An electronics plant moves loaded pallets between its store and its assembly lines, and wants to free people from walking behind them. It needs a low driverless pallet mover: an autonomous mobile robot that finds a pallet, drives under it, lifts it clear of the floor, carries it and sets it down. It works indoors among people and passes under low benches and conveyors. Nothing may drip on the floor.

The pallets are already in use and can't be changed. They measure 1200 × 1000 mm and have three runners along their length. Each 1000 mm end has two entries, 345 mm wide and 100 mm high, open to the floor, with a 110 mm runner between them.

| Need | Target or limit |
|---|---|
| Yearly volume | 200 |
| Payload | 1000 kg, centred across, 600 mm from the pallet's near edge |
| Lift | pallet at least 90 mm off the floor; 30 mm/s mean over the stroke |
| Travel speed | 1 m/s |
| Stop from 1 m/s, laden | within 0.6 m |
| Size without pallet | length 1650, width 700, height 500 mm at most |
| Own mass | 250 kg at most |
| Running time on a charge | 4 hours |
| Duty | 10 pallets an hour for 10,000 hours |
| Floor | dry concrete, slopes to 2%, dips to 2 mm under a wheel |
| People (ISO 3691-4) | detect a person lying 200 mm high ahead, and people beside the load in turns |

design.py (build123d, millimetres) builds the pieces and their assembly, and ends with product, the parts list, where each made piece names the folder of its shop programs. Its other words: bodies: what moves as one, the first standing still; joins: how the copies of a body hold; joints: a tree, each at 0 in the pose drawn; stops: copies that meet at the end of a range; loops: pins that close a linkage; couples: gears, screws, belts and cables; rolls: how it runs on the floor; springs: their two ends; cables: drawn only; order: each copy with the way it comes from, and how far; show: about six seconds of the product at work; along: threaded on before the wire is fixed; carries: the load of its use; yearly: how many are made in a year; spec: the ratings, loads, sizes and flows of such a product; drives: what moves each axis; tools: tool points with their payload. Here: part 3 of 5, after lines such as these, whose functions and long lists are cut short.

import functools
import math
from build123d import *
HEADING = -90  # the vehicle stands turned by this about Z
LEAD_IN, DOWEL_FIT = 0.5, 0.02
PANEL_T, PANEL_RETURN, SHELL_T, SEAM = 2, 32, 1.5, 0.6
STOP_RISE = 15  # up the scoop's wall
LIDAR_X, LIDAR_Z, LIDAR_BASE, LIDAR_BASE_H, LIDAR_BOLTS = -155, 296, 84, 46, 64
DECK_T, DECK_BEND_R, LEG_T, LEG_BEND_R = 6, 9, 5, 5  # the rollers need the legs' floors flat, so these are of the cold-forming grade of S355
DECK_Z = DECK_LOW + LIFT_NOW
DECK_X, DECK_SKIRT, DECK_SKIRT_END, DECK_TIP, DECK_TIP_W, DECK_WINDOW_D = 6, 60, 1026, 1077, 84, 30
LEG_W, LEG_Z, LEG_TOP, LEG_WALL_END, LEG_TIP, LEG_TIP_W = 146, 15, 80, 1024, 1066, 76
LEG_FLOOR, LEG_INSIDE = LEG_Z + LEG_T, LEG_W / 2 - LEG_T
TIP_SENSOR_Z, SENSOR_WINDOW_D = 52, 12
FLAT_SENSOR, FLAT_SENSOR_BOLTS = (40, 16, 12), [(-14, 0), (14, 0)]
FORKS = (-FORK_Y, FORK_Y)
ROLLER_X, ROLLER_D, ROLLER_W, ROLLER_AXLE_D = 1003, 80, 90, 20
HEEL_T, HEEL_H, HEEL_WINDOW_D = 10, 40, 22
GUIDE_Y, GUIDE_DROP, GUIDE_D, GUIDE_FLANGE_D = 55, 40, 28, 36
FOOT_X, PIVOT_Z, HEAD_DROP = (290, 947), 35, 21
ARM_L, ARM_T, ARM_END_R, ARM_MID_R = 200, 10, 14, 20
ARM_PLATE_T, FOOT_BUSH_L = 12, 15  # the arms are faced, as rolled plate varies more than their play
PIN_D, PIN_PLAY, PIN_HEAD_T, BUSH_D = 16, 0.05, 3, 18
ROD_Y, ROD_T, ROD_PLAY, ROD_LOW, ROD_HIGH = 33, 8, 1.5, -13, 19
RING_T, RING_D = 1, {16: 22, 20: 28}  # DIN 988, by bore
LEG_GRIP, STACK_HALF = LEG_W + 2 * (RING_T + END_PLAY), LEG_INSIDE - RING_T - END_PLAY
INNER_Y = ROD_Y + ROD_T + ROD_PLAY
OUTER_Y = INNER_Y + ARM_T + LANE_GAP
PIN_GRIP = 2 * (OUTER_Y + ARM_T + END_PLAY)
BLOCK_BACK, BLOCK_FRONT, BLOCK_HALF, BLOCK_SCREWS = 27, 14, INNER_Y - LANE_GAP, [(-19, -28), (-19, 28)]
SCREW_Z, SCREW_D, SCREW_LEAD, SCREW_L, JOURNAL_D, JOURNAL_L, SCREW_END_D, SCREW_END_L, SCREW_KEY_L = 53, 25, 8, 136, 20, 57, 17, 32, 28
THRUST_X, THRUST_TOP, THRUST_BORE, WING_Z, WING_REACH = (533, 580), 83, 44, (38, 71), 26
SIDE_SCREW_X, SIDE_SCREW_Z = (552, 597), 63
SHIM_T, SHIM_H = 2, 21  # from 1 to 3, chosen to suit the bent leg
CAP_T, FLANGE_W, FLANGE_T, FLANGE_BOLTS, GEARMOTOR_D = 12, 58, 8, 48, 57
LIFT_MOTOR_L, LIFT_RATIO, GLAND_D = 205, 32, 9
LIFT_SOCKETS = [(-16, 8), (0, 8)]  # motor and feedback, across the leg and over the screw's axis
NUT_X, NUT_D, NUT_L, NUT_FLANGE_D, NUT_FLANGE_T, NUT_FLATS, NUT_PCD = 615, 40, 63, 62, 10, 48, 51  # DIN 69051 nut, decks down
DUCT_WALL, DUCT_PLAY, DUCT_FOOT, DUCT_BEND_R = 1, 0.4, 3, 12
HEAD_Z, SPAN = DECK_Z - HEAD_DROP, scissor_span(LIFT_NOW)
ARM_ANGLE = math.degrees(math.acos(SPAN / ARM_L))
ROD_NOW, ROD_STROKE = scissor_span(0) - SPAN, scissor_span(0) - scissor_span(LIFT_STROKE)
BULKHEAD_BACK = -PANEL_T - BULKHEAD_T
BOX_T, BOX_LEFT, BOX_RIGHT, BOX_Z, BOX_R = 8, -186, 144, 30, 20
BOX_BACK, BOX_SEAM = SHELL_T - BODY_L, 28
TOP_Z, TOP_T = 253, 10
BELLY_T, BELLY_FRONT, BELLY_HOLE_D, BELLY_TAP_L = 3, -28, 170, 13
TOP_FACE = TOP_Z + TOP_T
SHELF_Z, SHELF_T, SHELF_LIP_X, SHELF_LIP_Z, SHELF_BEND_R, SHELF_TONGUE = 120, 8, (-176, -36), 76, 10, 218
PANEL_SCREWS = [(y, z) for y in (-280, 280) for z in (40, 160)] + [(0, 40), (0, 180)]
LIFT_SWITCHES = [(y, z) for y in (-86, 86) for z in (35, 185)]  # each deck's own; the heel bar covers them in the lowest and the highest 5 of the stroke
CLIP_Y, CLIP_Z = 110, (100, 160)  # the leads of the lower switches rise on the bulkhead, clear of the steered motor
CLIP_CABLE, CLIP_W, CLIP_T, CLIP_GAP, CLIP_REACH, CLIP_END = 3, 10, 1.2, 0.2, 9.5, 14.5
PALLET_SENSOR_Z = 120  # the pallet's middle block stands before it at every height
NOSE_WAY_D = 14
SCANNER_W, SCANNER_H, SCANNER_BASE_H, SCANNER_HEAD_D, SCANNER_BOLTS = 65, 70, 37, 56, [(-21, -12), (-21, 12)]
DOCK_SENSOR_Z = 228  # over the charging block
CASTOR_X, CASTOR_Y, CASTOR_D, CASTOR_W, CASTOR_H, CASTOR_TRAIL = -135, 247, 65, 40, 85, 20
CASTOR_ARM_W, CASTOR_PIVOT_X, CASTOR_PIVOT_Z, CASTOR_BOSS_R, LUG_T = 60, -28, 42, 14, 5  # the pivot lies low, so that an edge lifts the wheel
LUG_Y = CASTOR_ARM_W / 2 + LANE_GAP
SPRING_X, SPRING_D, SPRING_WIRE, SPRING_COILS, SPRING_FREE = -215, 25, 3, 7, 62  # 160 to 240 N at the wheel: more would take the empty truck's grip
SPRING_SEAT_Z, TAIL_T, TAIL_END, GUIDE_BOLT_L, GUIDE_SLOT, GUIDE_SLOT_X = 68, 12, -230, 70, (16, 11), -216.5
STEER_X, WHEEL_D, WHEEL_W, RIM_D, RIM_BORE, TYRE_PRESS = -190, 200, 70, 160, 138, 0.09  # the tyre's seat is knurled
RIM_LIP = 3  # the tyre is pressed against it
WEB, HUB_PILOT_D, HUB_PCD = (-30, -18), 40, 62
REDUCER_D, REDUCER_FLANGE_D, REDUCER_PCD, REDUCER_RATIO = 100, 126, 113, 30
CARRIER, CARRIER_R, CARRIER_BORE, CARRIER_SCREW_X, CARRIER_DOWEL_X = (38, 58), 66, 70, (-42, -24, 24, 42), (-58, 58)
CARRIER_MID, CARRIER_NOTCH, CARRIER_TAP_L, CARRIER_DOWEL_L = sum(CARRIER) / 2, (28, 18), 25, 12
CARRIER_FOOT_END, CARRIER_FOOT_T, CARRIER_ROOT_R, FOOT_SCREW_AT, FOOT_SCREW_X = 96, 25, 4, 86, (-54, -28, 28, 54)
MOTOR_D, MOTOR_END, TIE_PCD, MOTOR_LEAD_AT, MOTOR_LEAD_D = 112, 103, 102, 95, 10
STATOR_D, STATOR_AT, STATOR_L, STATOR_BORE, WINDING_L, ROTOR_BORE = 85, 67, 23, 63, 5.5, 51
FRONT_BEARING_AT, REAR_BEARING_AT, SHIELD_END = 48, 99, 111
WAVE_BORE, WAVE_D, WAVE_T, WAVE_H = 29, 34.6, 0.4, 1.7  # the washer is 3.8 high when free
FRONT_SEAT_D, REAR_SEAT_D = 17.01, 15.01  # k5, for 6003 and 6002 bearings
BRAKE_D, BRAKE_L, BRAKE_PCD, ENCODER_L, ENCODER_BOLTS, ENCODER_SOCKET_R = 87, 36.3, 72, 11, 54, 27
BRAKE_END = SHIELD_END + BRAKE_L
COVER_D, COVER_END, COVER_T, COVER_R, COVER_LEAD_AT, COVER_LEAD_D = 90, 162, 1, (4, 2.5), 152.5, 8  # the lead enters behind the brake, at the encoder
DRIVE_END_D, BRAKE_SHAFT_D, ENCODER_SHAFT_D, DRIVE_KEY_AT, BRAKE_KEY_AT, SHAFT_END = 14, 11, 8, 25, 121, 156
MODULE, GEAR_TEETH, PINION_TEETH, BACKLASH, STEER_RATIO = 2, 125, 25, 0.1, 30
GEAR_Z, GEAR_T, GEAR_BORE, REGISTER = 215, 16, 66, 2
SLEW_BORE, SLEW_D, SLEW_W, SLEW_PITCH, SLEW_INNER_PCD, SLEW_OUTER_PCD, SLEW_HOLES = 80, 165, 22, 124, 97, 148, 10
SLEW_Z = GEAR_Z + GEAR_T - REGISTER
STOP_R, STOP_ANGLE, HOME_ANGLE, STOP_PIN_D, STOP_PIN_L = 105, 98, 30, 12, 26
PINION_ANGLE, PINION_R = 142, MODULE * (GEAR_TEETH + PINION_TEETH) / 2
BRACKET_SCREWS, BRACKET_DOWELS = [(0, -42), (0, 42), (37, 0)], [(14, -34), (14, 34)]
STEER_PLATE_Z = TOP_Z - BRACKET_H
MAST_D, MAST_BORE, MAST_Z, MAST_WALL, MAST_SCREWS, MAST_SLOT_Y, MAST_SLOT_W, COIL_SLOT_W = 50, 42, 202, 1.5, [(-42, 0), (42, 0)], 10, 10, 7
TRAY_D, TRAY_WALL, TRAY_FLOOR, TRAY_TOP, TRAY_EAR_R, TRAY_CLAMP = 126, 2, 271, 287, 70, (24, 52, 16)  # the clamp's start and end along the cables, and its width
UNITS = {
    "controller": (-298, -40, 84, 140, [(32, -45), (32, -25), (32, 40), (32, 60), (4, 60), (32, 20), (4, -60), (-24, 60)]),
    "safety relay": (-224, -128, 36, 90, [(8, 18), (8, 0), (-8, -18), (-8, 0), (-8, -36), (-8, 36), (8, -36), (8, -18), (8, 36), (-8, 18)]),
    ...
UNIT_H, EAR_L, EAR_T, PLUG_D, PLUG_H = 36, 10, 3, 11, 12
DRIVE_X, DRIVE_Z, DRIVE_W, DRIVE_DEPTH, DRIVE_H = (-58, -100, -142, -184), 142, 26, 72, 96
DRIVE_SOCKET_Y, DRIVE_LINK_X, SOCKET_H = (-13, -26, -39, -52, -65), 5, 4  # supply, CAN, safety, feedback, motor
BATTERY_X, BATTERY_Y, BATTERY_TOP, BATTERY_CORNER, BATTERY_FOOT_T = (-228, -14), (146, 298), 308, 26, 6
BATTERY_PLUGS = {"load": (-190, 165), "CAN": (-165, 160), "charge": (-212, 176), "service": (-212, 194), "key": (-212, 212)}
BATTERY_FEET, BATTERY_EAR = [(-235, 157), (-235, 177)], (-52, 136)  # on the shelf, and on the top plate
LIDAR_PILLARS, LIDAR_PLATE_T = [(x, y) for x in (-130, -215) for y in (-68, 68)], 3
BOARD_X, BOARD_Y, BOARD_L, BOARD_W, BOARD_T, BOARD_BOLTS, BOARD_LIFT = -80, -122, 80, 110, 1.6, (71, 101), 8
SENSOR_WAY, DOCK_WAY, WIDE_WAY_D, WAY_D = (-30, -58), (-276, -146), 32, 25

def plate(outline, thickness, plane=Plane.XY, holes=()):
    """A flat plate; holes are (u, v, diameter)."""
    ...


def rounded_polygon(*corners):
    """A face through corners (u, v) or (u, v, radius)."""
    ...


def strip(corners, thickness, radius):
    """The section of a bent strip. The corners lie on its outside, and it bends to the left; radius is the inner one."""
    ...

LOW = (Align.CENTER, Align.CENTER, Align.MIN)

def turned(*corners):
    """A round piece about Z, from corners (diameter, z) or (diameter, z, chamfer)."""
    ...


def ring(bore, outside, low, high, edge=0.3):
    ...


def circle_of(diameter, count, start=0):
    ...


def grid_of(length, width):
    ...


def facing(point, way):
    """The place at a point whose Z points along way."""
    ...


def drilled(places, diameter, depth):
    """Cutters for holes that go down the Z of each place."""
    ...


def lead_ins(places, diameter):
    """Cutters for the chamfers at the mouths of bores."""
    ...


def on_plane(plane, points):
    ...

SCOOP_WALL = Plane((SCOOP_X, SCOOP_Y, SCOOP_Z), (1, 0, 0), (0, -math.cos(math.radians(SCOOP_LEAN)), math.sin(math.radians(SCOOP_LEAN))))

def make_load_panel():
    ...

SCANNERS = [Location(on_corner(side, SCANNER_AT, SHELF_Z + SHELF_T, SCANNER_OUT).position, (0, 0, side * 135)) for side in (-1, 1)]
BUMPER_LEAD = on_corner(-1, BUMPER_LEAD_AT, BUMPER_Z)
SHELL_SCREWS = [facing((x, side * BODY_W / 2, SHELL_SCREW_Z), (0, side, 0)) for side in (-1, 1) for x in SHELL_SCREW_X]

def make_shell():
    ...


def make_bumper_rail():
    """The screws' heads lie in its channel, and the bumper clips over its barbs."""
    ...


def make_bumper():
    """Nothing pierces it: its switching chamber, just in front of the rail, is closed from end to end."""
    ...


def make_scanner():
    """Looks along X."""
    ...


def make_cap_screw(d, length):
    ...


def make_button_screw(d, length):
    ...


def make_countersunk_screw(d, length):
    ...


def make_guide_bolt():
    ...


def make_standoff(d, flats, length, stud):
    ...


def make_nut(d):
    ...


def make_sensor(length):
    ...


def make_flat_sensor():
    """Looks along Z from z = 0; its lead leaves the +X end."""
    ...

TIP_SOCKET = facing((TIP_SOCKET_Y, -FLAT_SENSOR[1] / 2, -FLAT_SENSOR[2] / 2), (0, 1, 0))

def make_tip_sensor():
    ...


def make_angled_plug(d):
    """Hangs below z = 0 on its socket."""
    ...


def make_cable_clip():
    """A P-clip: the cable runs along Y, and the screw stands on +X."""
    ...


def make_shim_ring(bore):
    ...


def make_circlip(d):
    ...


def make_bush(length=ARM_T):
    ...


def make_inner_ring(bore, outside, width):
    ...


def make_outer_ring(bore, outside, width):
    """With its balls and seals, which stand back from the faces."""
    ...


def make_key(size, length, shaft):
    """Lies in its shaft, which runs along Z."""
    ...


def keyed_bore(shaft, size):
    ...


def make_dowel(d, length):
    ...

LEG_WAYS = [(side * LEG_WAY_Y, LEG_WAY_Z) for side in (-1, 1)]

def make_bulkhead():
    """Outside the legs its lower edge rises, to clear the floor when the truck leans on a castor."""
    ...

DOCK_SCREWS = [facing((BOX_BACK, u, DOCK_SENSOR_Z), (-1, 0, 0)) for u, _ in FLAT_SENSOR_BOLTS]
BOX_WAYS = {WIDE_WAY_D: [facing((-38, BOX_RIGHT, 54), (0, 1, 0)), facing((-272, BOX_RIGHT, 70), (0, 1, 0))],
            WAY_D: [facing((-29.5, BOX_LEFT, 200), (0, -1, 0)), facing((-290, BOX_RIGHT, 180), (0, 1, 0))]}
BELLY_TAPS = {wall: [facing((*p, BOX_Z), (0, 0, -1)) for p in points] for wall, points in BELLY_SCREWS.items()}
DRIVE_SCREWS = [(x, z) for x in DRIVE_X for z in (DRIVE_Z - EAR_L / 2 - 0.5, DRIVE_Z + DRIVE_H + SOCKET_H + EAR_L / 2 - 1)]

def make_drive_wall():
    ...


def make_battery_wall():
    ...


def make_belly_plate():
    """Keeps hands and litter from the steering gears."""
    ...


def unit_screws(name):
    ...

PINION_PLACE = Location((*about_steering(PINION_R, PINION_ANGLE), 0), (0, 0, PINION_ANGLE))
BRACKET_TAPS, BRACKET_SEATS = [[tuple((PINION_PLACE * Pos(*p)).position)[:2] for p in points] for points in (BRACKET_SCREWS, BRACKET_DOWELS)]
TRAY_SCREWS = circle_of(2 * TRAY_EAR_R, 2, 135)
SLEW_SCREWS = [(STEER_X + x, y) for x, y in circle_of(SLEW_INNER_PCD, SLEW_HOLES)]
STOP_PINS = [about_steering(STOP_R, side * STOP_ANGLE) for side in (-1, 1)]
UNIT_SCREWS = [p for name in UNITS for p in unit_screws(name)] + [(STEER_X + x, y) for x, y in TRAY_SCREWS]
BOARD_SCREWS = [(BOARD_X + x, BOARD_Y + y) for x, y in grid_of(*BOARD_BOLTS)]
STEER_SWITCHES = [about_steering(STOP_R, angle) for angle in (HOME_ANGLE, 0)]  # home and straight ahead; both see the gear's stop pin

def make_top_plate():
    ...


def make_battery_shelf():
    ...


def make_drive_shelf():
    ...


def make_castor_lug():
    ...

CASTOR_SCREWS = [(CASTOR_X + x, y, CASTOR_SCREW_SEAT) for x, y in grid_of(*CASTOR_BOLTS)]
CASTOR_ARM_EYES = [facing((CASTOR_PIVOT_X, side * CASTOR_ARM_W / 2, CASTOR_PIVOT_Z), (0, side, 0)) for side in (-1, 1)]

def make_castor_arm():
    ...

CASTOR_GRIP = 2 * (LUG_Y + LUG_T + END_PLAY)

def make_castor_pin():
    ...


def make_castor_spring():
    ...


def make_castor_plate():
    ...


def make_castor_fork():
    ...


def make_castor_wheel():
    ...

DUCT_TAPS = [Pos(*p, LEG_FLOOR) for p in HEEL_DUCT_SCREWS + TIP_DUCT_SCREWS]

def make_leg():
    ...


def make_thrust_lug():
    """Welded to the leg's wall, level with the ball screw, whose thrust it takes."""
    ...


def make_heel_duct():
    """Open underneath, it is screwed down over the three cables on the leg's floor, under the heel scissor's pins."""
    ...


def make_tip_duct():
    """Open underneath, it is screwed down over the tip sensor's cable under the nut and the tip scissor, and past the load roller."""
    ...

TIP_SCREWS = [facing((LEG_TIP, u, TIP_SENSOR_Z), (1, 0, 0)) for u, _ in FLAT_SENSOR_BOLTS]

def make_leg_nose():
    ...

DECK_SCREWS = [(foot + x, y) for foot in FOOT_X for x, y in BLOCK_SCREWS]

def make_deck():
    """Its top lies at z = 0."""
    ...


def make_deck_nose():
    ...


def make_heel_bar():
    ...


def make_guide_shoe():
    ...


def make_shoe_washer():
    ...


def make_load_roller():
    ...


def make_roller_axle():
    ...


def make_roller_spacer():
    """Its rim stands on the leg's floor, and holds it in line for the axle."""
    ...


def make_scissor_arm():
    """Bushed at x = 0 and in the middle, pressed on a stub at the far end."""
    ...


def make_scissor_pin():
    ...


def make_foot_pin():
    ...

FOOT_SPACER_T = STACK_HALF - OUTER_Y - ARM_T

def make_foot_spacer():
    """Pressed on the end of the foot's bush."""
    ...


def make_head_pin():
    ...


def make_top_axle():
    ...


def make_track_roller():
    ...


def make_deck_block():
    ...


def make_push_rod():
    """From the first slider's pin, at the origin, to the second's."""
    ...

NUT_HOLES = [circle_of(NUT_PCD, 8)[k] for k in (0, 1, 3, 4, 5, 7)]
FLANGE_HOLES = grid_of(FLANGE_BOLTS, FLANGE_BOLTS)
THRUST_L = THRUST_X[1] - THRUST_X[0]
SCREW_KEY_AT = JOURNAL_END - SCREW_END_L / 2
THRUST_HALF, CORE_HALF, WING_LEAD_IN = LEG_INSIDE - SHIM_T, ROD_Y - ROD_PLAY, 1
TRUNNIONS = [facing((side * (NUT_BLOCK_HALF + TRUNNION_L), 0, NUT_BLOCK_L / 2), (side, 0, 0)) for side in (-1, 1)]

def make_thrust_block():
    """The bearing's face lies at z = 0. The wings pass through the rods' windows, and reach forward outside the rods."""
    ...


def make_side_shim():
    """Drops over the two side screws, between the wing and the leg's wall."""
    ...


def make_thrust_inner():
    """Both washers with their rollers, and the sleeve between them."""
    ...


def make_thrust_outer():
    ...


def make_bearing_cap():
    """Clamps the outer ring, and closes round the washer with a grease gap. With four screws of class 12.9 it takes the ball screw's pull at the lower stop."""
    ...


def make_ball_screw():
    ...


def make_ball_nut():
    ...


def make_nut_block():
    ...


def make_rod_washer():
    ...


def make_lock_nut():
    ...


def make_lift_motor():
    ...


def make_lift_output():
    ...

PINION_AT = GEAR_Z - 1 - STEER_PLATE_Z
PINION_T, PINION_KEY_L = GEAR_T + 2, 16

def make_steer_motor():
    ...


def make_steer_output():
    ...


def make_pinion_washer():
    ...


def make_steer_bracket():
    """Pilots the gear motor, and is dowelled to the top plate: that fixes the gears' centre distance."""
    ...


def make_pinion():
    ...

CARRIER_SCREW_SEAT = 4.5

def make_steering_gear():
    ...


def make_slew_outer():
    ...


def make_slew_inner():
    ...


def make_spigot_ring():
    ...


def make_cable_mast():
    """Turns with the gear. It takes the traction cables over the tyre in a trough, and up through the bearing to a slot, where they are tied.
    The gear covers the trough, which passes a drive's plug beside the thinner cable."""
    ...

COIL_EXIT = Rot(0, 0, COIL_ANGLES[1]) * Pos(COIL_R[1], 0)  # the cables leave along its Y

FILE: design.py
def make_cable_tray():
    """The traction cables lie in it like a clock spring, which winds and unwinds as the wheel steers."""
    inside, under, (start, end, wide) = TRAY_D - 2 * TRAY_WALL, TRAY_FLOOR - TRAY_WALL, TRAY_CLAMP
    with BuildPart() as tray:
        add(turned((MAST_D + 4, under), (inside, under), (inside, TOP_FACE), (TRAY_D, TOP_FACE), (TRAY_D, TRAY_TOP), (inside, TRAY_TOP), (inside, TRAY_FLOOR), (MAST_D + 4, TRAY_FLOOR)))
        with BuildSketch(Plane.XY.offset(TOP_FACE)):
            with Locations(*TRAY_SCREWS):
                Circle(TRAY_EAR_R - inside / 2 - 0.5)
                Circle(2.25, mode=Mode.SUBTRACT)
        extrude(amount=EAR_T)
        with Locations(COIL_EXIT * Pos(0, start, under)):
            Box(wide, end - start, TRAY_TOP - under, align=(Align.CENTER, Align.MIN, Align.MIN))
        with Locations(COIL_EXIT * Pos(0, 0, TRAY_FLOOR)):
            Box(COIL_SLOT_W, end, TRAY_TOP, align=(Align.CENTER, Align.MIN, Align.MIN), mode=Mode.SUBTRACT)
    return tray.part


# ---- Traction: Z along the axle, Y up

REDUCER_HOLES, TIE_HOLES, HUB_HOLES, BRAKE_HOLES = circle_of(REDUCER_PCD, 6), circle_of(TIE_PCD, 4, 45), circle_of(HUB_PCD, 6), circle_of(BRAKE_PCD, 3, 30)
ENCODER_HOLES = circle_of(ENCODER_BOLTS, 2)
CARRIER_TOP = GEAR_Z - WHEEL_D / 2
CARRIER_TAPS = [facing((x, CARRIER_TOP, CARRIER_MID), (0, 1, 0)) for x in CARRIER_SCREW_X]
CARRIER_DOWELS = [facing((x, CARRIER_TOP, CARRIER_MID + 4), (0, 1, 0)) for x in CARRIER_DOWEL_X]
FOOT_HOLES = [facing((x, CARRIER_TOP, FOOT_SCREW_AT), (0, 1, 0)) for x in FOOT_SCREW_X]
SHAFT_KEYS = [(5, 20, DRIVE_END_D, DRIVE_KEY_AT), (4, 16, BRAKE_SHAFT_D, BRAKE_KEY_AT)]  # size, length, shaft, station


def make_carrier():
    """An angle: its foot, in two halves beside the cables, takes a second row of screws against the wheel's side force."""
    near, far = CARRIER
    (notch_w, notch_h), under = CARRIER_NOTCH, CARRIER_TOP - CARRIER_FOOT_T
    with BuildPart() as carrier:
        with BuildSketch(Plane.XY.offset(near)):
            Circle(CARRIER_R)
            Rectangle(2 * CARRIER_R, CARRIER_TOP, align=(Align.CENTER, Align.MIN))
            with Locations((0, CARRIER_TOP)):
                RectangleRounded(notch_w, 2 * notch_h, 6.5, mode=Mode.SUBTRACT)
            Circle(CARRIER_BORE / 2, mode=Mode.SUBTRACT)
        extrude(amount=far - near)
        foot = rounded_polygon((CARRIER_TOP, far), (CARRIER_TOP, CARRIER_FOOT_END), (under, CARRIER_FOOT_END), (under, far, CARRIER_ROOT_R), (under - 2 * CARRIER_ROOT_R, far), (under, near))
        for x in (-CARRIER_R, notch_w / 2):
            extrude(Plane.YZ.offset(x) * foot, amount=CARRIER_R - notch_w / 2)
        add(drilled(FOOT_HOLES, 9, CARRIER_FOOT_T), mode=Mode.SUBTRACT)
        add(lead_ins([Pos(0, 0, far), facing((0, 0, near), (0, 0, -1))], CARRIER_BORE), mode=Mode.SUBTRACT)
        add(drilled(on_plane(Plane.XY.offset(far), REDUCER_HOLES), 6, far - near) + drilled(on_plane(Plane.XY.offset(far), TIE_HOLES), 5, far - near), mode=Mode.SUBTRACT)
        add(drilled(CARRIER_TAPS, 8, CARRIER_TAP_L), mode=Mode.SUBTRACT)
        add(drilled(CARRIER_DOWELS, 5 - DOWEL_FIT, CARRIER_DOWEL_L), mode=Mode.SUBTRACT)
    return carrier.part


def make_reducer_case():
    face = CARRIER[0]
    with BuildPart() as case:
        add(turned((76.1, -10), (REDUCER_D, -10, 2), (REDUCER_D, face - 8), (REDUCER_FLANGE_D, face - 8), (REDUCER_FLANGE_D, face), (CARRIER_BORE - 0.03, face), (CARRIER_BORE - 0.03, face + 5, 0.5), (24.2, face + 5), (24.2, 12), (28.2, 12), (28.2, 5.1), (84.1, 5.1), (84.1, -1), (76.1, -1)))
        add(drilled(on_plane(Plane.XY.offset(face), REDUCER_HOLES), 6.6, 8), mode=Mode.SUBTRACT)
    return case.part


def make_reducer_output():
    face = WEB[1]
    with BuildPart() as output:
        add(turned((0, face - 6), (HUB_PILOT_D - 0.03, face - 6, 0.5), (HUB_PILOT_D - 0.03, face), (76, face, 0.5), (76, -0.9), (84, -0.9), (84, 5), (0, 5)))
        add(drilled([facing((*p, face), (0, 0, -1)) for p in HUB_HOLES], 8, 16), mode=Mode.SUBTRACT)
    return output.part


def make_reducer_input():
    with BuildPart() as sun:
        add(turned((0, 5.3), (28, 5.3), (28, 11.9), (24, 11.9), (24, 40, 0.5), (0, 40)))
        extrude(Pos(0, 0, 10) * keyed_bore(DRIVE_END_D, 5), amount=30, mode=Mode.SUBTRACT)
    return sun.part


def hub_blank():
    half, (outer, inner) = WHEEL_W / 2, WEB
    lip = [(RIM_BORE, -half - RIM_LIP), (RIM_D + 2 * RIM_LIP, -half - RIM_LIP, 0.5), (RIM_D + 2 * RIM_LIP, -half)]
    return turned((HUB_PILOT_D, outer, 0.5), (RIM_BORE, outer), *lip, (RIM_D + TYRE_PRESS, -half), (RIM_D + TYRE_PRESS, half, 1), (RIM_BORE, half, 1), (RIM_BORE, inner), (HUB_PILOT_D, inner, 0.5))


def make_wheel_hub():
    with BuildPart() as hub:
        add(hub_blank())
        add(drilled(on_plane(Plane.XY, HUB_HOLES), 9, WHEEL_W), mode=Mode.SUBTRACT)
    return hub.part


def make_tyre():
    with BuildPart() as tyre:
        Cylinder(WHEEL_D / 2, WHEEL_W)
        fillet(tyre.edges().filter_by(GeomType.CIRCLE), 5)
        Cylinder(RIM_D / 2, WHEEL_W, mode=Mode.SUBTRACT)
    return tyre.part


def housing_blank():
    face, seat, bond = CARRIER[1], FRONT_BEARING_AT - WAVE_H, STATOR_D + 0.05
    return turned((WAVE_BORE, seat - 2.3), (CARRIER_BORE - 0.03, seat - 2.3, 0.5), (CARRIER_BORE - 0.03, face), (MOTOR_D, face, 0.5), (MOTOR_D, MOTOR_END, 0.5), (bond, MOTOR_END, 0.5), (bond, STATOR_AT), (STATOR_D - 2.5, STATOR_AT), (STATOR_D - 2.5, face + 2),
                  (35, face + 2, 0.5), (35, seat), (WAVE_BORE, seat))


MOTOR_LEAD, COVER_LEAD = facing((0, MOTOR_D / 2, MOTOR_LEAD_AT), (0, 1, 0)), facing((0, COVER_D / 2, COVER_LEAD_AT), (0, 1, 0))


def make_motor_housing():
    with BuildPart() as housing:
        add(housing_blank())
        add(drilled(on_plane(Plane.XY.offset(MOTOR_END), TIE_HOLES), 5.5, MOTOR_END), mode=Mode.SUBTRACT)
        add(drilled([MOTOR_LEAD], MOTOR_LEAD_D, 16), mode=Mode.SUBTRACT)
    return housing.part


def make_wave_washer():
    """Presses the rotor's bearings toward the end shield."""
    swing, turns = (WAVE_H - WAVE_T) / 2, [math.radians(10 * k) for k in range(36)]
    rims = [Edge.make_spline([(d / 2 * math.cos(a), d / 2 * math.sin(a), swing * (1 + math.cos(3 * a))) for a in turns], periodic=True) for d in (WAVE_BORE, WAVE_D)]
    with BuildPart() as washer:
        extrude(Face.make_surface_from_curves(*rims), amount=WAVE_T, dir=(0, 0, 1))
    return washer.part


def make_stator():
    with BuildPart() as stack:
        add(ring(STATOR_BORE, STATOR_D, STATOR_AT, STATOR_AT + STATOR_L, 0.2))
        with Locations((0, 0, STATOR_AT)):
            with PolarLocations(STATOR_BORE / 2, 18):
                Box(2.4, 1.2, STATOR_L, align=LOW, mode=Mode.SUBTRACT)
    return stack.part


def make_end_winding():
    with BuildPart() as winding:
        add(turned((STATOR_BORE + 2.6, 0), (STATOR_D - 4.6, 0), (STATOR_D - 4.6, WINDING_L, 1.5), (STATOR_BORE + 2.6, WINDING_L, 1.5)))
        with Locations((0, 0, 1.5)):
            with PolarLocations(STATOR_BORE / 2 + 5, 18):
                Box(12, 1, WINDING_L, align=LOW, mode=Mode.SUBTRACT)
    return winding.part


def make_rotor():
    with BuildPart() as rotor:
        add(ring(ROTOR_BORE, STATOR_BORE - 1.2, STATOR_AT - 2, STATOR_AT + STATOR_L + 2, 0.2))
        with Locations((0, 0, STATOR_AT - 2)):
            with PolarLocations(STATOR_BORE / 2, 20):
                Box(6, 0.5, STATOR_L + 4, align=LOW, mode=Mode.SUBTRACT)
    return rotor.part


def shaft_blank():
    front, magnets, bond = FRONT_BEARING_AT + 10, STATOR_AT - 2, ROTOR_BORE - 0.04
    drive, brake = DRIVE_END_D - 0.02, BRAKE_SHAFT_D - 0.02
    return turned((0, 12), (drive, 12, 0.5), (drive, 44), (FRONT_SEAT_D, 44, 0.5), (FRONT_SEAT_D, front), (21, front), (21, magnets - 3), (55, magnets - 3), (55, magnets), (bond, magnets), (bond, magnets + STATOR_L + 4, 0.5), (19, magnets + STATOR_L + 4),
                  (19, REAR_BEARING_AT), (REAR_SEAT_D, REAR_BEARING_AT), (REAR_SEAT_D, SHIELD_END - 1, 0.5), (brake, SHIELD_END - 1), (brake, SHIELD_END + 22, 0.5), (ENCODER_SHAFT_D - 0.03, SHIELD_END + 22), (ENCODER_SHAFT_D - 0.03, SHAFT_END, 0.5), (0, SHAFT_END))


def make_rotor_shaft():
    with BuildPart() as shaft:
        add(shaft_blank())
        add([Pos(0, 0, station) * make_key(*key) for *key, station in SHAFT_KEYS], mode=Mode.SUBTRACT)
    return shaft.part


def shield_blank():
    seat = REAR_BEARING_AT
    return turned((32, seat, 0.5), (STATOR_D, seat, 0.5), (STATOR_D, MOTOR_END), (MOTOR_D, MOTOR_END, 0.5), (MOTOR_D, SHIELD_END, 0.5), (27, SHIELD_END), (27, seat + 9), (32, seat + 9))


def make_end_shield():
    with BuildPart() as shield:
        add(shield_blank())
        face = Plane.XY.offset(SHIELD_END)
        add(drilled(on_plane(face, TIE_HOLES), 5.5, 20) + drilled(on_plane(face, BRAKE_HOLES), 4, 20), mode=Mode.SUBTRACT)
    return shield.part

def make_brake_body():
    with BuildPart() as body:
        add(turned((26, SHIELD_END + 11.4), (BRAKE_D, SHIELD_END + 11.4), (BRAKE_D, BRAKE_END, 1), (26, BRAKE_END)))
        with Locations(*[(*p, SHIELD_END) for p in BRAKE_HOLES]):  # spacer sleeves
            Cylinder(4, 12, align=LOW)
        back = Plane.XY.offset(BRAKE_END)
        add(drilled(on_plane(back, BRAKE_HOLES), 4.3, BRAKE_L) + drilled(on_plane(back, ENCODER_HOLES), 3, 8), mode=Mode.SUBTRACT)
    return body.part


def make_brake_armature():
    return plate(Face(Wire.make_circle(BRAKE_D / 2 - 0.5)), 5, Plane.XY.offset(SHIELD_END + 6.2), [(0, 0, 26)] + [(*p, 8.1) for p in BRAKE_HOLES])


def make_brake_disc():
    with BuildPart() as disc:
        add(turned((0, SHIELD_END + 0.1), (60, SHIELD_END + 0.1), (60, SHIELD_END + 6.1), (24, SHIELD_END + 6.1), (24, SHIELD_END + 19), (0, SHIELD_END + 19)))
        extrude(Pos(0, 0, SHIELD_END) * keyed_bore(BRAKE_SHAFT_D, 4), amount=20, mode=Mode.SUBTRACT)
    return disc.part


def make_encoder_case():
    with BuildPart() as case:
        with BuildSketch(Plane.XY.offset(BRAKE_END)):
            SlotOverall(ENCODER_BOLTS + 8, 10)
            with Locations(*ENCODER_HOLES):
                Circle(1.7, mode=Mode.SUBTRACT)
        extrude(amount=2)
        with Locations((0, 0, BRAKE_END)):
            Cylinder(22, ENCODER_L, align=LOW)
            Cylinder(16.4, ENCODER_L - 1.5, align=LOW, mode=Mode.SUBTRACT)
        with Locations((0, ENCODER_SOCKET_R, COVER_LEAD_AT)):
            Box(12, 8, 7, align=(Align.CENTER, Align.MAX, Align.CENTER))
    return case.part


def make_encoder_ring():
    return ring(ENCODER_SHAFT_D, 32, BRAKE_END + 1, BRAKE_END + 8)


def make_motor_cover():
    inner, outer, flange, (end_r, root_r) = COVER_D / 2 - COVER_T, COVER_D / 2, SHIELD_END + COVER_T, COVER_R
    section = rounded_polygon((0, COVER_END), (0, COVER_END - COVER_T), (inner, COVER_END - COVER_T, end_r), (inner, SHIELD_END, root_r), (MOTOR_D / 2, SHIELD_END), (MOTOR_D / 2, flange),
                              (outer, flange, root_r - COVER_T), (outer, COVER_END, end_r + COVER_T))
    with BuildPart() as cover:
        revolve(Plane.XZ * section, Axis.Z)
        add(drilled(on_plane(Plane.XY.offset(flange), TIE_HOLES), 5.5, COVER_T) + drilled([COVER_LEAD], COVER_LEAD_D, 4), mode=Mode.SUBTRACT)
    return cover.part


def make_cable_bush(place, body, hole, lead, shank):
    """Sits on a round body of the given diameter."""
    with BuildPart() as bush:
        add(place * turned((lead, 5), (hole, 5), (hole + 4, 1), (hole + 4, -1), (lead, -1)))
        Cylinder(body / 2, COVER_END, align=LOW, mode=Mode.SUBTRACT)
        add(place * turned((lead, 0.5), (hole, 0.5), (hole, -shank), (lead, -shank)))
    return bush.part


# ---- Electrics


def make_grommet(hole, wall):
    """The wall lies below z = 0."""
    return turned((hole - 5, 2, 0.8), (hole + 5, 2, 0.8), (hole + 5, 0), (hole, 0), (hole, -wall), (hole + 2.5, -wall), (hole + 2.5, -wall - 2, 0.8), (hole - 5, -wall - 2, 0.8))


def make_unit(name):
    """A cased unit with two mounting ears and angled plugs on its top."""
    x, y, length, width, plugs = UNITS[name]
    (ax, ay), (bx, by) = ears = [(u - x, v - y) for u, v in unit_screws(name)]
    with BuildPart() as unit:
        with BuildSketch():
            RectangleRounded(length, width, 3)
        extrude(amount=UNIT_H)
        chamfer(unit.edges().group_by(Axis.Z)[-1], 1)
        with BuildSketch():
            RectangleRounded(max(bx - ax + EAR_L, 18), max(by - ay + EAR_L, 18), 3)
            with Locations(*ears):
                Circle(2.25, mode=Mode.SUBTRACT)
        extrude(amount=EAR_T)
        with Locations(*[(*p, UNIT_H) for p in plugs]):
            Cylinder(PLUG_D / 2, PLUG_H, align=LOW)
    return unit.part


def make_servo_drive():
    """Its spine lies on y = 0."""
    with BuildPart() as drive:
        Box(DRIVE_W, DRIVE_DEPTH, DRIVE_H, align=(Align.CENTER, Align.MAX, Align.MIN))
        with Locations((0, 0, DRIVE_H / 2)):
            Box(DRIVE_W, EAR_T, DRIVE_H + 2 * EAR_L + 6, align=(Align.CENTER, Align.MAX, Align.CENTER))
        with Locations(*[(-DRIVE_W / 2, -12 - 8 * k, DRIVE_H / 2) for k in range(7)]):  # cooling fins
            Box(8, 4, DRIVE_H, mode=Mode.SUBTRACT)
        add(drilled([facing((0, -EAR_T, z - DRIVE_Z), (0, -1, 0)) for _, z in DRIVE_SCREWS[:2]], 4.5, EAR_T), mode=Mode.SUBTRACT)
        with Locations(*[(0, y, DRIVE_H) for y in DRIVE_SOCKET_Y]):
            Box(17, 10, SOCKET_H, align=LOW)
    return drive.part


def make_battery():
    (back, front), (inner, outer), low = BATTERY_X, BATTERY_Y, SHELF_Z + SHELF_T
    (foot_x, first), (_, second) = BATTERY_FEET
    ear_x, ear_y = BATTERY_EAR
    with BuildPart() as battery:
        plan = rounded_polygon((back, inner, 4), (front, inner, 4), (front, outer, 8), (back + BATTERY_CORNER, outer, 20), (back, outer - BATTERY_CORNER, 20))
        extrude(Pos(0, 0, BATTERY_TOP) * plan, amount=low + BATTERY_FOOT_T - BATTERY_TOP)
        chamfer(battery.edges().group_by(Axis.Z)[-1], 3)
        for start, left, right, holes in ((foot_x - 8, first - 7, second + 7, BATTERY_FEET), (back + BATTERY_CORNER, outer - 30, outer - 10, [])):  # runners
            runner = rounded_polygon((start, left, 3), (front - 4, left, 3), (front - 4, right, 3), (start, right, 3))
            add(plate(runner, BATTERY_FOOT_T, Plane.XY.offset(low), [(*p, 6.6) for p in holes]))
        ear = rounded_polygon((ear_x - 10, ear_y - 6, 3), (ear_x + 10, ear_y - 6, 3), (ear_x + 10, inner), (ear_x - 10, inner))
        add(plate(ear, BATTERY_FOOT_T, Plane.XY.offset(TOP_FACE), [(*BATTERY_EAR, 6.6)]))
        with Locations(*[(*p, BATTERY_TOP) for p in BATTERY_PLUGS.values()]):
            Cylinder(PLUG_D / 2, PLUG_H, align=LOW)
        middle, lid = (back + front) / 2, BATTERY_TOP  # carrying strap
        strap = strip([(middle + 48, lid), (middle + 48, lid + 17), (middle - 48, lid + 17), (middle - 48, lid)], 3, 10)
        extrude(Plane.XZ.offset(-(inner + outer) / 2) * strap, amount=9, both=True)
    return battery.part


LIDAR_SCREWS = [(LIDAR_X + x, y) for x, y in grid_of(LIDAR_BOLTS, LIDAR_BOLTS)]


def make_lidar_plate():
    back, front, half = LIDAR_PILLARS[-1][0] - 8, LIDAR_X + LIDAR_BASE / 2, LIDAR_PILLARS[-1][1] + 8
    outline = rounded_polygon((back, -half, 6), (front, -half, 6), (front, half, 6), (back, half, 6))
    return plate(outline, LIDAR_PLATE_T, Plane.XY.offset(LIDAR_Z - LIDAR_PLATE_T), [(*p, 5.5) for p in LIDAR_PILLARS + LIDAR_SCREWS])


def make_board():
    with BuildPart() as board:
        with BuildSketch():
            RectangleRounded(BOARD_L, BOARD_W, 2)
            with GridLocations(*BOARD_BOLTS, 2, 2):
                Circle(1.6, mode=Mode.SUBTRACT)
        extrude(amount=BOARD_T)
    return board.part


# ---- Places

STANDING = Rot(0, 0, HEADING)
SIDES = (-1, 1)
SCISSORS = [(y, foot) for y in FORKS for foot in FOOT_X]
AXLE = Plane((STEER_X, 0, WHEEL_D / 2), (1, 0, 0), (0, -1, 0)).location
LIFTS = [Plane((THRUST_X[1], y, SCREW_Z), (0, 1, 0), (1, 0, 0)).location for y in FORKS]
NUTS = [place * Pos(0, 0, NUT_X + ROD_NOW - THRUST_X[1]) for place in LIFTS]
ROD_WASHERS = [place * end for place in NUTS for end in TRUNNIONS]
LIFT_MOTORS = [place * Pos(0, 0, -THRUST_L) for place in LIFTS]
STEER_MOTOR = PINION_PLACE * Pos(0, 0, STEER_PLATE_Z)
PINION = STEER_MOTOR * Rot(0, 0, PINION_ANGLE % (360 / GEAR_TEETH) * GEAR_TEETH / PINION_TEETH)
CASTORS = [Pos(CASTOR_X, side * CASTOR_Y, CASTOR_H) for side in SIDES]
STOP_BUTTON = SCOOP_WALL.location * Pos(0, STOP_RISE)
FLIP = Rot(180, 0, 0)
UP, DOWN, AHEAD, BACK, FAR, NEAR = [0, 0, 1], [0, 0, -1], [1, 0, 0], [-1, 0, 0], [0, 1, 0], [0, -1, 0]


def across(x, y, z, heading=0, side=1):
    """The place whose Z points along Y, and whose X rises by heading."""
    return Plane((x, y, z), (math.cos(math.radians(heading)), 0, math.sin(math.radians(heading))), (0, side, 0)).location


def lanes(y, inside, width=ARM_T):
    """Where a pair of parts begins that lie so far to both sides of y."""
    return y - inside - width, y + inside


INNER_ARMS = [across(foot - SPAN, y + side * (INNER_Y + ARM_T), PIVOT_Z, ARM_ANGLE, -side) for y, foot in SCISSORS for side in SIDES]
OUTER_ARMS = [across(foot, y + side * (OUTER_Y + ARM_T), PIVOT_Z, 180 - ARM_ANGLE, -side) for y, foot in SCISSORS for side in SIDES]
FOOT_SPACERS = [place * Pos(0, 0, -FOOT_SPACER_T) for place in OUTER_ARMS]
FLOOR_ROLLERS = [across(foot - SPAN, lane, PIVOT_Z) for y, foot in SCISSORS for lane in lanes(y, OUTER_Y)]
DECK_ROLLERS = [across(foot - SPAN, lane, HEAD_Z) for y, foot in SCISSORS for lane in lanes(y, INNER_Y)]
CENTRE_PINS = [across(foot - SPAN / 2, y - PIN_GRIP / 2, (PIVOT_Z + HEAD_Z) / 2) for y, foot in SCISSORS]
SLIDER_PINS = [across(foot - SPAN, y - PIN_GRIP / 2, PIVOT_Z) for y, foot in SCISSORS]
FOOT_PINS = [across(foot, y - LEG_GRIP / 2, PIVOT_Z) for y, foot in SCISSORS]
ROLLER_AXLES = [across(ROLLER_X, y - LEG_GRIP / 2, ROLLER_D / 2) for y in FORKS]
ROLLER_BEARINGS = [across(ROLLER_X, lane, ROLLER_D / 2) for y in FORKS for lane in lanes(y, ROLLER_W / 2 - 14, 14)]
CASTOR_PINS = [across(CASTOR_PIVOT_X, side * (CASTOR_Y + CASTOR_GRIP / 2), CASTOR_PIVOT_Z, side=-side) for side in SIDES]
GUIDE_SHOES = [Plane((DECK_X, side * GUIDE_Y, DECK_Z - GUIDE_DROP), FAR, BACK).location for side in SIDES]
SHOE_WASHERS = [place * Pos(0, 0, -HEEL_T) * FLIP for place in GUIDE_SHOES]
HEEL_SENSORS = [facing((2, y, z), BACK) for y, z in LIFT_SWITCHES]
PALLET_SENSOR = Plane((-PANEL_T, 0, PALLET_SENSOR_Z), UP, AHEAD).location
TIP_SENSORS = [Plane((LEG_TIP - LEG_T, y, TIP_SENSOR_Z), FAR, AHEAD).location for y in FORKS]
DOCK_SENSOR = Plane((BOX_BACK + BOX_T, 0, DOCK_SENSOR_Z), NEAR, BACK).location
HOME_SENSOR, STRAIGHT_SENSOR = [Pos(*p, TOP_Z - 8) for p in STEER_SWITCHES]
SENSOR_L, STRAIGHT_SENSOR_L = 28, 40
TIP_PLUGS = [Plane((place * TIP_SOCKET).position, BACK, UP).location for place in TIP_SENSORS]
LIFT_PLUGS = [place * Pos(*p, -LIFT_MOTOR_L) for place in LIFT_MOTORS for p in LIFT_SOCKETS]
CABLE_CLIPS = [Plane((BULKHEAD_BACK, side * CLIP_Y, z), (0, -side, 0), BACK).location for side in SIDES for z in CLIP_Z]
RING_LANES = (0, LEG_GRIP / 2 - STACK_HALF - RING_T, LEG_GRIP / 2 + STACK_HALF, LEG_GRIP - RING_T)  # along a pin, from its head


def on_top(points, lift=0):
    return on_plane(Plane.XY.offset(TOP_FACE + lift), points)


def at_station(station, points=((0, 0),), turn=Location()):
    return [AXLE * Pos(*p, station) * turn for p in points]


def unit(name):
    return Pos(*UNITS[name][:2], TOP_FACE) * make_unit(name)


def copies(piece, places):
    return [STANDING * place * piece for place in places]


if __name__ == "__main__":
    arm, bush, track, pin, clip, sensor = make_scissor_arm(), make_bush(), make_track_roller(), make_scissor_pin(), make_circlip(PIN_D), make_sensor(SENSOR_L)
    assembly = Compound(children=[
        STANDING * make_bulkhead(),  # Bulkhead-1
        STANDING * make_drive_wall(),  # Drive wall-1
        STANDING * make_battery_wall(),  # Battery wall-1
        STANDING * make_top_plate(),  # Top plate-1
        STANDING * make_belly_plate(),  # Belly plate-1
        *copies(make_button_screw(4, 12), [p * Pos(0, 0, BELLY_T) for places in BELLY_TAPS.values() for p in places]),  # Belly screw
        STANDING * make_drive_shelf(),  # Drive shelf-1
        STANDING * make_battery_shelf(),  # Battery shelf-1
        *copies(make_castor_lug(), [Pos(0, side * CASTOR_Y + k * (LUG_Y + LUG_T / 2), 0) for side in SIDES for k in SIDES]),  # Castor lug
        *copies(make_leg(), [Pos(0, y, 0) for y in FORKS]),  # Leg
        *copies(make_leg_nose(), [Pos(0, y, 0) for y in FORKS]),  # Leg nose
        *copies(make_thrust_lug(), [across(THRUST_X[0], y + side * LEG_INSIDE, SCREW_Z, side=-side) for y in FORKS for side in SIDES]),  # Thrust lug
        *copies(make_heel_duct(), [Pos(0, y, LEG_FLOOR) for y in FORKS]),  # Heel duct
        *copies(make_tip_duct(), [Pos(0, y, LEG_FLOOR) for y in FORKS]),  # Tip duct
        *copies(make_button_screw(4, 8), [Pos(0, y, DUCT_FOOT) * p for y in FORKS for p in DUCT_TAPS]),  # Duct screw
        *copies(make_castor_arm(), [Pos(0, side * CASTOR_Y, 0) for side in SIDES]),  # Castor arm
        *copies(make_castor_pin(), CASTOR_PINS),  # Castor pin
        *copies(bush, [Pos(0, side * CASTOR_Y, 0) * eye * FLIP for side in SIDES for eye in CASTOR_ARM_EYES]),  # Castor bush
        *copies(clip, [p * Pos(0, 0, CASTOR_GRIP) for p in CASTOR_PINS]),  # Castor circlip
        *copies(make_castor_spring(), [Pos(SPRING_X, side * CASTOR_Y, SPRING_SEAT_Z) for side in SIDES]),  # Castor spring
        *copies(make_guide_bolt(), [Pos(SPRING_X, side * CASTOR_Y, SHELF_Z - GUIDE_BOLT_L) * FLIP for side in SIDES]),  # Guide bolt
        *copies(make_nut(8), [Pos(SPRING_X, side * CASTOR_Y, SHELF_Z + SHELF_T) for side in SIDES]),  # Guide nut
        *copies(make_castor_plate(), CASTORS),  # Castor plate
        *copies(make_castor_fork(), CASTORS),  # Castor fork
        *copies(make_castor_wheel(), [across(CASTOR_X - CASTOR_TRAIL, side * CASTOR_Y, CASTOR_D / 2) for side in SIDES]),  # Castor wheel
        *copies(make_cap_screw(8, 20), [Pos(0, side * CASTOR_Y) * Pos(p) for side in SIDES for p in CASTOR_SCREWS]),  # Castor screw
        *copies(make_load_roller(), [across(ROLLER_X, y, ROLLER_D / 2) for y in FORKS]),  # Load roller
        *copies(make_inner_ring(20, 47, 14), ROLLER_BEARINGS),  # Roller bearing inner
        *copies(make_outer_ring(20, 47, 14), ROLLER_BEARINGS),  # Roller bearing outer
        *copies(make_roller_spacer(), [across(ROLLER_X, y + side * ROLLER_W / 2, ROLLER_D / 2, side=side) for y in FORKS for side in SIDES]),  # Roller spacer
        *copies(make_roller_axle(), ROLLER_AXLES),  # Roller axle
        *copies(make_circlip(ROLLER_AXLE_D), [p * Pos(0, 0, LEG_GRIP) for p in ROLLER_AXLES]),  # Axle circlip
        *copies(make_shim_ring(ROLLER_AXLE_D), [p * Pos(0, 0, lane) for p in ROLLER_AXLES for lane in RING_LANES]),  # Axle shim
        *copies(make_thrust_block(), LIFTS),  # Thrust block
        *copies(make_button_screw(8, 20), [across(x, y + side * LEG_W / 2, SIDE_SCREW_Z, side=side) for y in FORKS for side in SIDES for x in SIDE_SCREW_X]),  # Side screw
        *copies(make_side_shim(), [across(sum(SIDE_SCREW_X) / 2, lane + SHIM_T, SIDE_SCREW_Z, side=-1) for y in FORKS for lane in lanes(y, THRUST_HALF, SHIM_T)]),  # Side shim
        *copies(make_thrust_inner(), LIFTS),  # Thrust bearing inner
        *copies(make_thrust_outer(), LIFTS),  # Thrust bearing outer
        *copies(make_bearing_cap(), LIFTS),  # Bearing cap
        *copies(make_cap_screw(5, 25), [p * Pos(*h, CAP_T) for p in LIFTS for h in FLANGE_HOLES]),  # Cap screw
        *copies(make_ball_screw(), LIFTS),  # Ball screw
        *copies(make_ball_nut(), NUTS),  # Ball nut
        *copies(make_lock_nut(), LIFTS),  # Lock nut
        *copies(make_key(5, SCREW_KEY_L, SCREW_END_D), [p * Pos(0, 0, SCREW_KEY_AT) for p in LIFTS]),  # Screw key
        *copies(make_lift_motor(), LIFT_MOTORS),  # Lift motor
        *copies(make_lift_output(), LIFT_MOTORS),  # Lift output
        *copies(make_angled_plug(12), LIFT_PLUGS),  # Lift motor plug
        *copies(make_cap_screw(5, 20), [p * Pos(*h, -FLANGE_T) * FLIP for p in LIFT_MOTORS for h in FLANGE_HOLES]),  # Lift motor screw
        *copies(make_nut_block(), NUTS),  # Nut block
        *copies(make_button_screw(6, 20), [p * Pos(*h, -NUT_FLANGE_T) * FLIP for p in NUTS for h in NUT_HOLES]),  # Nut screw
        *copies(make_push_rod(), [across(FOOT_X[0] - SPAN, lane + ROD_T, PIVOT_Z, side=-1) for y in FORKS for lane in lanes(y, ROD_Y, ROD_T)]),  # Push rod
        *copies(make_rod_washer(), ROD_WASHERS),  # Rod washer
        *copies(make_button_screw(8, 16), [p * Pos(0, 0, 3) for p in ROD_WASHERS]),  # Rod screw
        *copies(arm, INNER_ARMS),  # Inner arm
        *copies(arm, OUTER_ARMS),  # Outer arm
        *copies(bush, [p * Pos(x, 0, 0) for p in INNER_ARMS for x in (0, ARM_L / 2)] + [p * Pos(ARM_L / 2, 0, 0) for p in OUTER_ARMS]),  # Arm bush
        *copies(make_bush(FOOT_BUSH_L), FOOT_SPACERS),  # Foot bush
        *copies(make_deck_block(), [Pos(foot, y, HEAD_Z) for y, foot in SCISSORS]),  # Deck block
        *copies(bush, [across(foot, lane, HEAD_Z) for y, foot in SCISSORS for lane in lanes(y, BLOCK_HALF - ARM_T)]),  # Block bush
        *copies(make_head_pin(), [across(foot, y, HEAD_Z) for y, foot in SCISSORS]),  # Head pin
        *copies(make_top_axle(), [across(foot - SPAN, y, HEAD_Z) for y, foot in SCISSORS]),  # Top axle
        *copies(track, FLOOR_ROLLERS + DECK_ROLLERS),  # Track roller
        *copies(bush, FLOOR_ROLLERS + DECK_ROLLERS),  # Roller bush
        *copies(pin, CENTRE_PINS + SLIDER_PINS),  # Scissor pin
        *copies(make_foot_pin(), FOOT_PINS),  # Foot pin
        *copies(clip, [p * Pos(0, 0, PIN_GRIP) for p in CENTRE_PINS + SLIDER_PINS] + [p * Pos(0, 0, LEG_GRIP) for p in FOOT_PINS]),  # Circlip
        *copies(make_foot_spacer(), FOOT_SPACERS),  # Foot spacer
        *copies(make_shim_ring(PIN_D), [p * Pos(0, 0, lane) for p in FOOT_PINS for lane in RING_LANES]),  # Foot shim
        *copies(make_deck(), [Pos(0, y, DECK_Z) for y in FORKS]),  # Deck
        *copies(make_deck_nose(), [Pos(0, y, DECK_Z) for y in FORKS]),  # Deck nose
        STANDING * Pos(0, 0, DECK_Z) * make_heel_bar(),  # Heel bar-1
        *copies(make_countersunk_screw(6, 16), [Pos(x, y + v, DECK_Z) for y in FORKS for x, v in DECK_SCREWS]),  # Deck screw
        *copies(make_guide_shoe(), GUIDE_SHOES),  # Guide shoe
        *copies(make_shoe_washer(), SHOE_WASHERS),  # Shoe washer
        *copies(make_cap_screw(4, 12), [p * Pos(0, 0, 1.5) for p in SHOE_WASHERS]),  # Shoe screw
        STANDING * Pos(STEER_X, 0, GEAR_Z) * make_steering_gear(),  # Steering gear-1
        STANDING * Pos(STEER_X, 0, SLEW_Z) * make_slew_outer(),  # Slewing ring outer-1
        STANDING * Pos(STEER_X, 0, SLEW_Z) * make_slew_inner(),  # Slewing ring inner-1
        STANDING * Pos(STEER_X, 0, SLEW_Z + SLEW_W) * make_spigot_ring(),  # Spigot ring-1
        *copies(make_cap_screw(5, 30), [Pos(STEER_X + x, y, SLEW_Z + SLEW_W - 5.4) for x, y in circle_of(SLEW_OUTER_PCD, SLEW_HOLES)]),  # Gear screw
        *copies(make_cap_screw(5, 25), on_top(SLEW_SCREWS)),  # Slewing screw
        *copies(make_dowel(STOP_PIN_D, STOP_PIN_L), [Pos(STEER_X + STOP_R, 0, GEAR_Z + 2), *on_top(STOP_PINS, -STOP_PIN_L)]),  # Stop pin
        STANDING * Pos(STEER_X, 0, 0) * make_cable_mast(),  # Cable mast-1
        *copies(make_button_screw(4, 12), [Pos(STEER_X + x, y, GEAR_Z - EAR_T) * FLIP for x, y in MAST_SCREWS]),  # Mast screw
        STANDING * Pos(STEER_X, 0, 0) * make_cable_tray(),  # Cable tray-1
        STANDING * STEER_MOTOR * make_steer_bracket(),  # Steering motor bracket-1
        *copies(make_dowel(5, 20), [Pos(*p, TOP_Z - 11) for p in BRACKET_SEATS]),  # Bracket dowel
        *copies(make_cap_screw(6, 60), [STEER_MOTOR * Pos(*p) * FLIP for p in BRACKET_SCREWS]),  # Bracket screw
        STANDING * STEER_MOTOR * make_steer_motor(),  # Steering motor-1
        STANDING * PINION * make_steer_output(),  # Steering output-1
        *copies(make_cap_screw(5, 16), [STEER_MOTOR * Pos(*p, -FLANGE_T) * FLIP for p in FLANGE_HOLES]),  # Steering motor screw
        STANDING * PINION * Pos(0, 0, PINION_AT) * make_pinion(),  # Pinion-1
        STANDING * PINION * Pos(0, 0, PINION_AT + PINION_T / 2) * make_key(5, PINION_KEY_L, DRIVE_END_D),  # Pinion key-1
        STANDING * PINION * Pos(0, 0, PINION_AT + PINION_T) * make_pinion_washer(),  # Pinion washer-1
        STANDING * PINION * Pos(0, 0, PINION_AT + PINION_T + 1.5) * make_cap_screw(5, 12),  # Pinion screw-1
        STANDING * AXLE * make_carrier(),  # Wheel carrier-1
        *copies(make_cap_screw(8, 25), [Pos(STEER_X + x, -CARRIER_MID, GEAR_Z + CARRIER_SCREW_SEAT) for x in CARRIER_SCREW_X]),  # Carrier screw
        *copies(make_cap_screw(8, 40), [Pos(STEER_X + x, -FOOT_SCREW_AT, GEAR_Z - CARRIER_FOOT_T) * FLIP for x in FOOT_SCREW_X]),  # Foot screw
        *copies(make_dowel(5, 20), [Pos(STEER_X + x, -CARRIER_MID - 4, GEAR_Z - 10) for x in CARRIER_DOWEL_X]),  # Carrier dowel
        STANDING * AXLE * make_reducer_case(),  # Reducer case-1
        STANDING * AXLE * make_reducer_input(),  # Reducer input-1
        STANDING * AXLE * make_reducer_output(),  # Reducer output-1
        *copies(make_cap_screw(6, 25), at_station(CARRIER[0] - 8, REDUCER_HOLES, FLIP)),  # Reducer screw
        STANDING * AXLE * make_wheel_hub(),  # Wheel hub-1
        STANDING * AXLE * make_tyre(),  # Tyre-1
        *copies(make_cap_screw(8, 25), at_station(WEB[0], HUB_HOLES, FLIP)),  # Wheel screw
        STANDING * AXLE * make_motor_housing(),  # Motor housing-1
        STANDING * AXLE * Pos(0, 0, FRONT_BEARING_AT - WAVE_H) * make_wave_washer(),  # Wave washer-1
        STANDING * AXLE * make_stator(),  # Stator-1
        *copies(make_end_winding(), at_station(STATOR_AT, turn=FLIP) + at_station(STATOR_AT + STATOR_L)),  # End winding
        STANDING * AXLE * make_rotor(),  # Rotor-1
        STANDING * AXLE * make_rotor_shaft(),  # Rotor shaft-1
        *copies(make_key(5, 20, DRIVE_END_D), at_station(DRIVE_KEY_AT)),  # Drive key
        *copies(make_key(4, 16, BRAKE_SHAFT_D), at_station(BRAKE_KEY_AT)),  # Brake key
        *copies(make_inner_ring(17, 35, 10), at_station(FRONT_BEARING_AT)),  # Front bearing inner
        *copies(make_outer_ring(17, 35, 10), at_station(FRONT_BEARING_AT)),  # Front bearing outer
        *copies(make_inner_ring(15, 32, 9), at_station(REAR_BEARING_AT)),  # Rear bearing inner
        *copies(make_outer_ring(15, 32, 9), at_station(REAR_BEARING_AT)),  # Rear bearing outer
        STANDING * AXLE * make_end_shield(),  # End shield-1
        STANDING * AXLE * make_brake_body(),  # Brake body-1
        STANDING * AXLE * make_brake_armature(),  # Brake armature-1
        STANDING * AXLE * make_brake_disc(),  # Brake disc-1
        *copies(make_cap_screw(4, 45), at_station(BRAKE_END, BRAKE_HOLES)),  # Brake screw
        STANDING * AXLE * make_encoder_case(),  # Encoder case-1
        STANDING * AXLE * make_encoder_ring(),  # Encoder ring-1
        *copies(make_cap_screw(3, 8), at_station(BRAKE_END + 2, ENCODER_HOLES)),  # Encoder screw
        STANDING * AXLE * make_motor_cover(),  # Motor cover-1

        STANDING * AXLE * make_cable_bush(COVER_LEAD, COVER_D, COVER_LEAD_D, 5, COVER_T + 0.3),  # Feedback cable bush-1
        STANDING * AXLE * make_cable_bush(MOTOR_LEAD, MOTOR_D, MOTOR_LEAD_D, 7, 10),  # Motor cable bush-1
        *copies(make_cap_screw(5, 70), at_station(SHIELD_END + COVER_T, TIE_HOLES)),  # Tie screw
        *copies(sensor, [*HEEL_SENSORS, HOME_SENSOR]),  # Proximity switch
        STANDING * STRAIGHT_SENSOR * make_sensor(STRAIGHT_SENSOR_L),  # Straight-ahead switch-1
        *copies(make_cable_clip(), CABLE_CLIPS),  # Cable clip
        *copies(make_button_screw(4, 8), [p * Pos(CLIP_REACH, 0, 2 * CLIP_T + CLIP_GAP) for p in CABLE_CLIPS]),  # Clip screw
        STANDING * DOCK_SENSOR * make_flat_sensor(),  # Dock sensor-1
        *copies(make_countersunk_screw(3, 16), DOCK_SCREWS),  # Dock sensor screw
        STANDING * PALLET_SENSOR * make_flat_sensor(),  # Pallet sensor-1
        *copies(make_button_screw(3, 8), [PALLET_SENSOR * Pos(*p, PANEL_T) for p in FLAT_SENSOR_BOLTS]),  # Pallet sensor screw
        *copies(make_tip_sensor(), TIP_SENSORS),  # Tip sensor
        *copies(make_angled_plug(8), TIP_PLUGS),  # Tip sensor plug
        *copies(make_countersunk_screw(3, 12), [Pos(0, y, 0) * p for y in FORKS for p in TIP_SCREWS]),  # Tip sensor screw
        *copies(make_nut(12), [*[p * Pos(0, 0, 2 - BULKHEAD_BACK) for p in HEEL_SENSORS], *on_top(STEER_SWITCHES)]),  # Sensor nut
        *copies(make_scanner(), SCANNERS),  # Safety scanner
        *copies(make_button_screw(5, 16), [place * Pos(*p, -SHELF_T) * FLIP for place in SCANNERS for p in SCANNER_BOLTS]),  # Scanner screw
        STANDING * unit("controller"),  # Controller-1
        STANDING * unit("safety relay"),  # Safety relay-1
        STANDING * unit("fuse block"),  # Fuse block-1
        STANDING * unit("contactor"),  # Contactor-1
        STANDING * unit("precharge relay"),  # Precharge relay-1
        STANDING * unit("converter"),  # Converter-1
        STANDING * unit("radio"),  # Radio-1
        *copies(make_cap_screw(4, 10), on_top(UNIT_SCREWS, EAR_T)),  # Unit screw
        *copies(make_servo_drive(), [Pos(x, BOX_LEFT, DRIVE_Z) for x in DRIVE_X]),  # Servo drive
        *copies(make_cap_screw(4, 10), on_plane(Plane.XZ.offset(EAR_T - BOX_LEFT), DRIVE_SCREWS)),  # Drive screw
        *copies(make_standoff(3, 5.5, BOARD_LIFT, 6), on_top(BOARD_SCREWS)),  # Board standoff
        STANDING * Pos(BOARD_X, BOARD_Y, TOP_FACE + BOARD_LIFT) * make_board(),  # Distribution board-1
        *copies(make_cap_screw(3, 6), on_top(BOARD_SCREWS, BOARD_LIFT + BOARD_T)),  # Board screw
        *copies(make_grommet(WIDE_WAY_D, BOX_T), BOX_WAYS[WIDE_WAY_D]),  # Wide grommet
        *copies(make_grommet(WAY_D, BOX_T), BOX_WAYS[WAY_D]),  # Grommet
        *copies(make_grommet(WAY_D, TOP_T), on_top([SENSOR_WAY, DOCK_WAY]) + on_plane(Plane.YZ.offset(-PANEL_T), LEG_WAYS)),  # Long grommet
        STANDING * make_battery(),  # Battery-1
        *copies(make_cap_screw(6, 12), on_plane(Plane.XY.offset(SHELF_Z + SHELF_T + BATTERY_FOOT_T), BATTERY_FEET) + on_top([BATTERY_EAR], BATTERY_FOOT_T)),  # Battery screw
        STANDING * make_load_panel(),  # Load panel-1
        *copies(make_button_screw(6, 10), on_plane(Plane.YZ, PANEL_SCREWS)),  # Panel screw
        STANDING * make_shell(),  # Shell-1
        *copies(make_button_screw(5, 8), SHELL_SCREWS),  # Shell screw
        STANDING * BUMPER_LEAD * make_grommet(NOSE_WAY_D, SHELL_T),  # Bumper grommet-1
        STANDING * make_bumper_rail(),  # Bumper rail-1
        STANDING * make_bumper(),  # Bumper-1
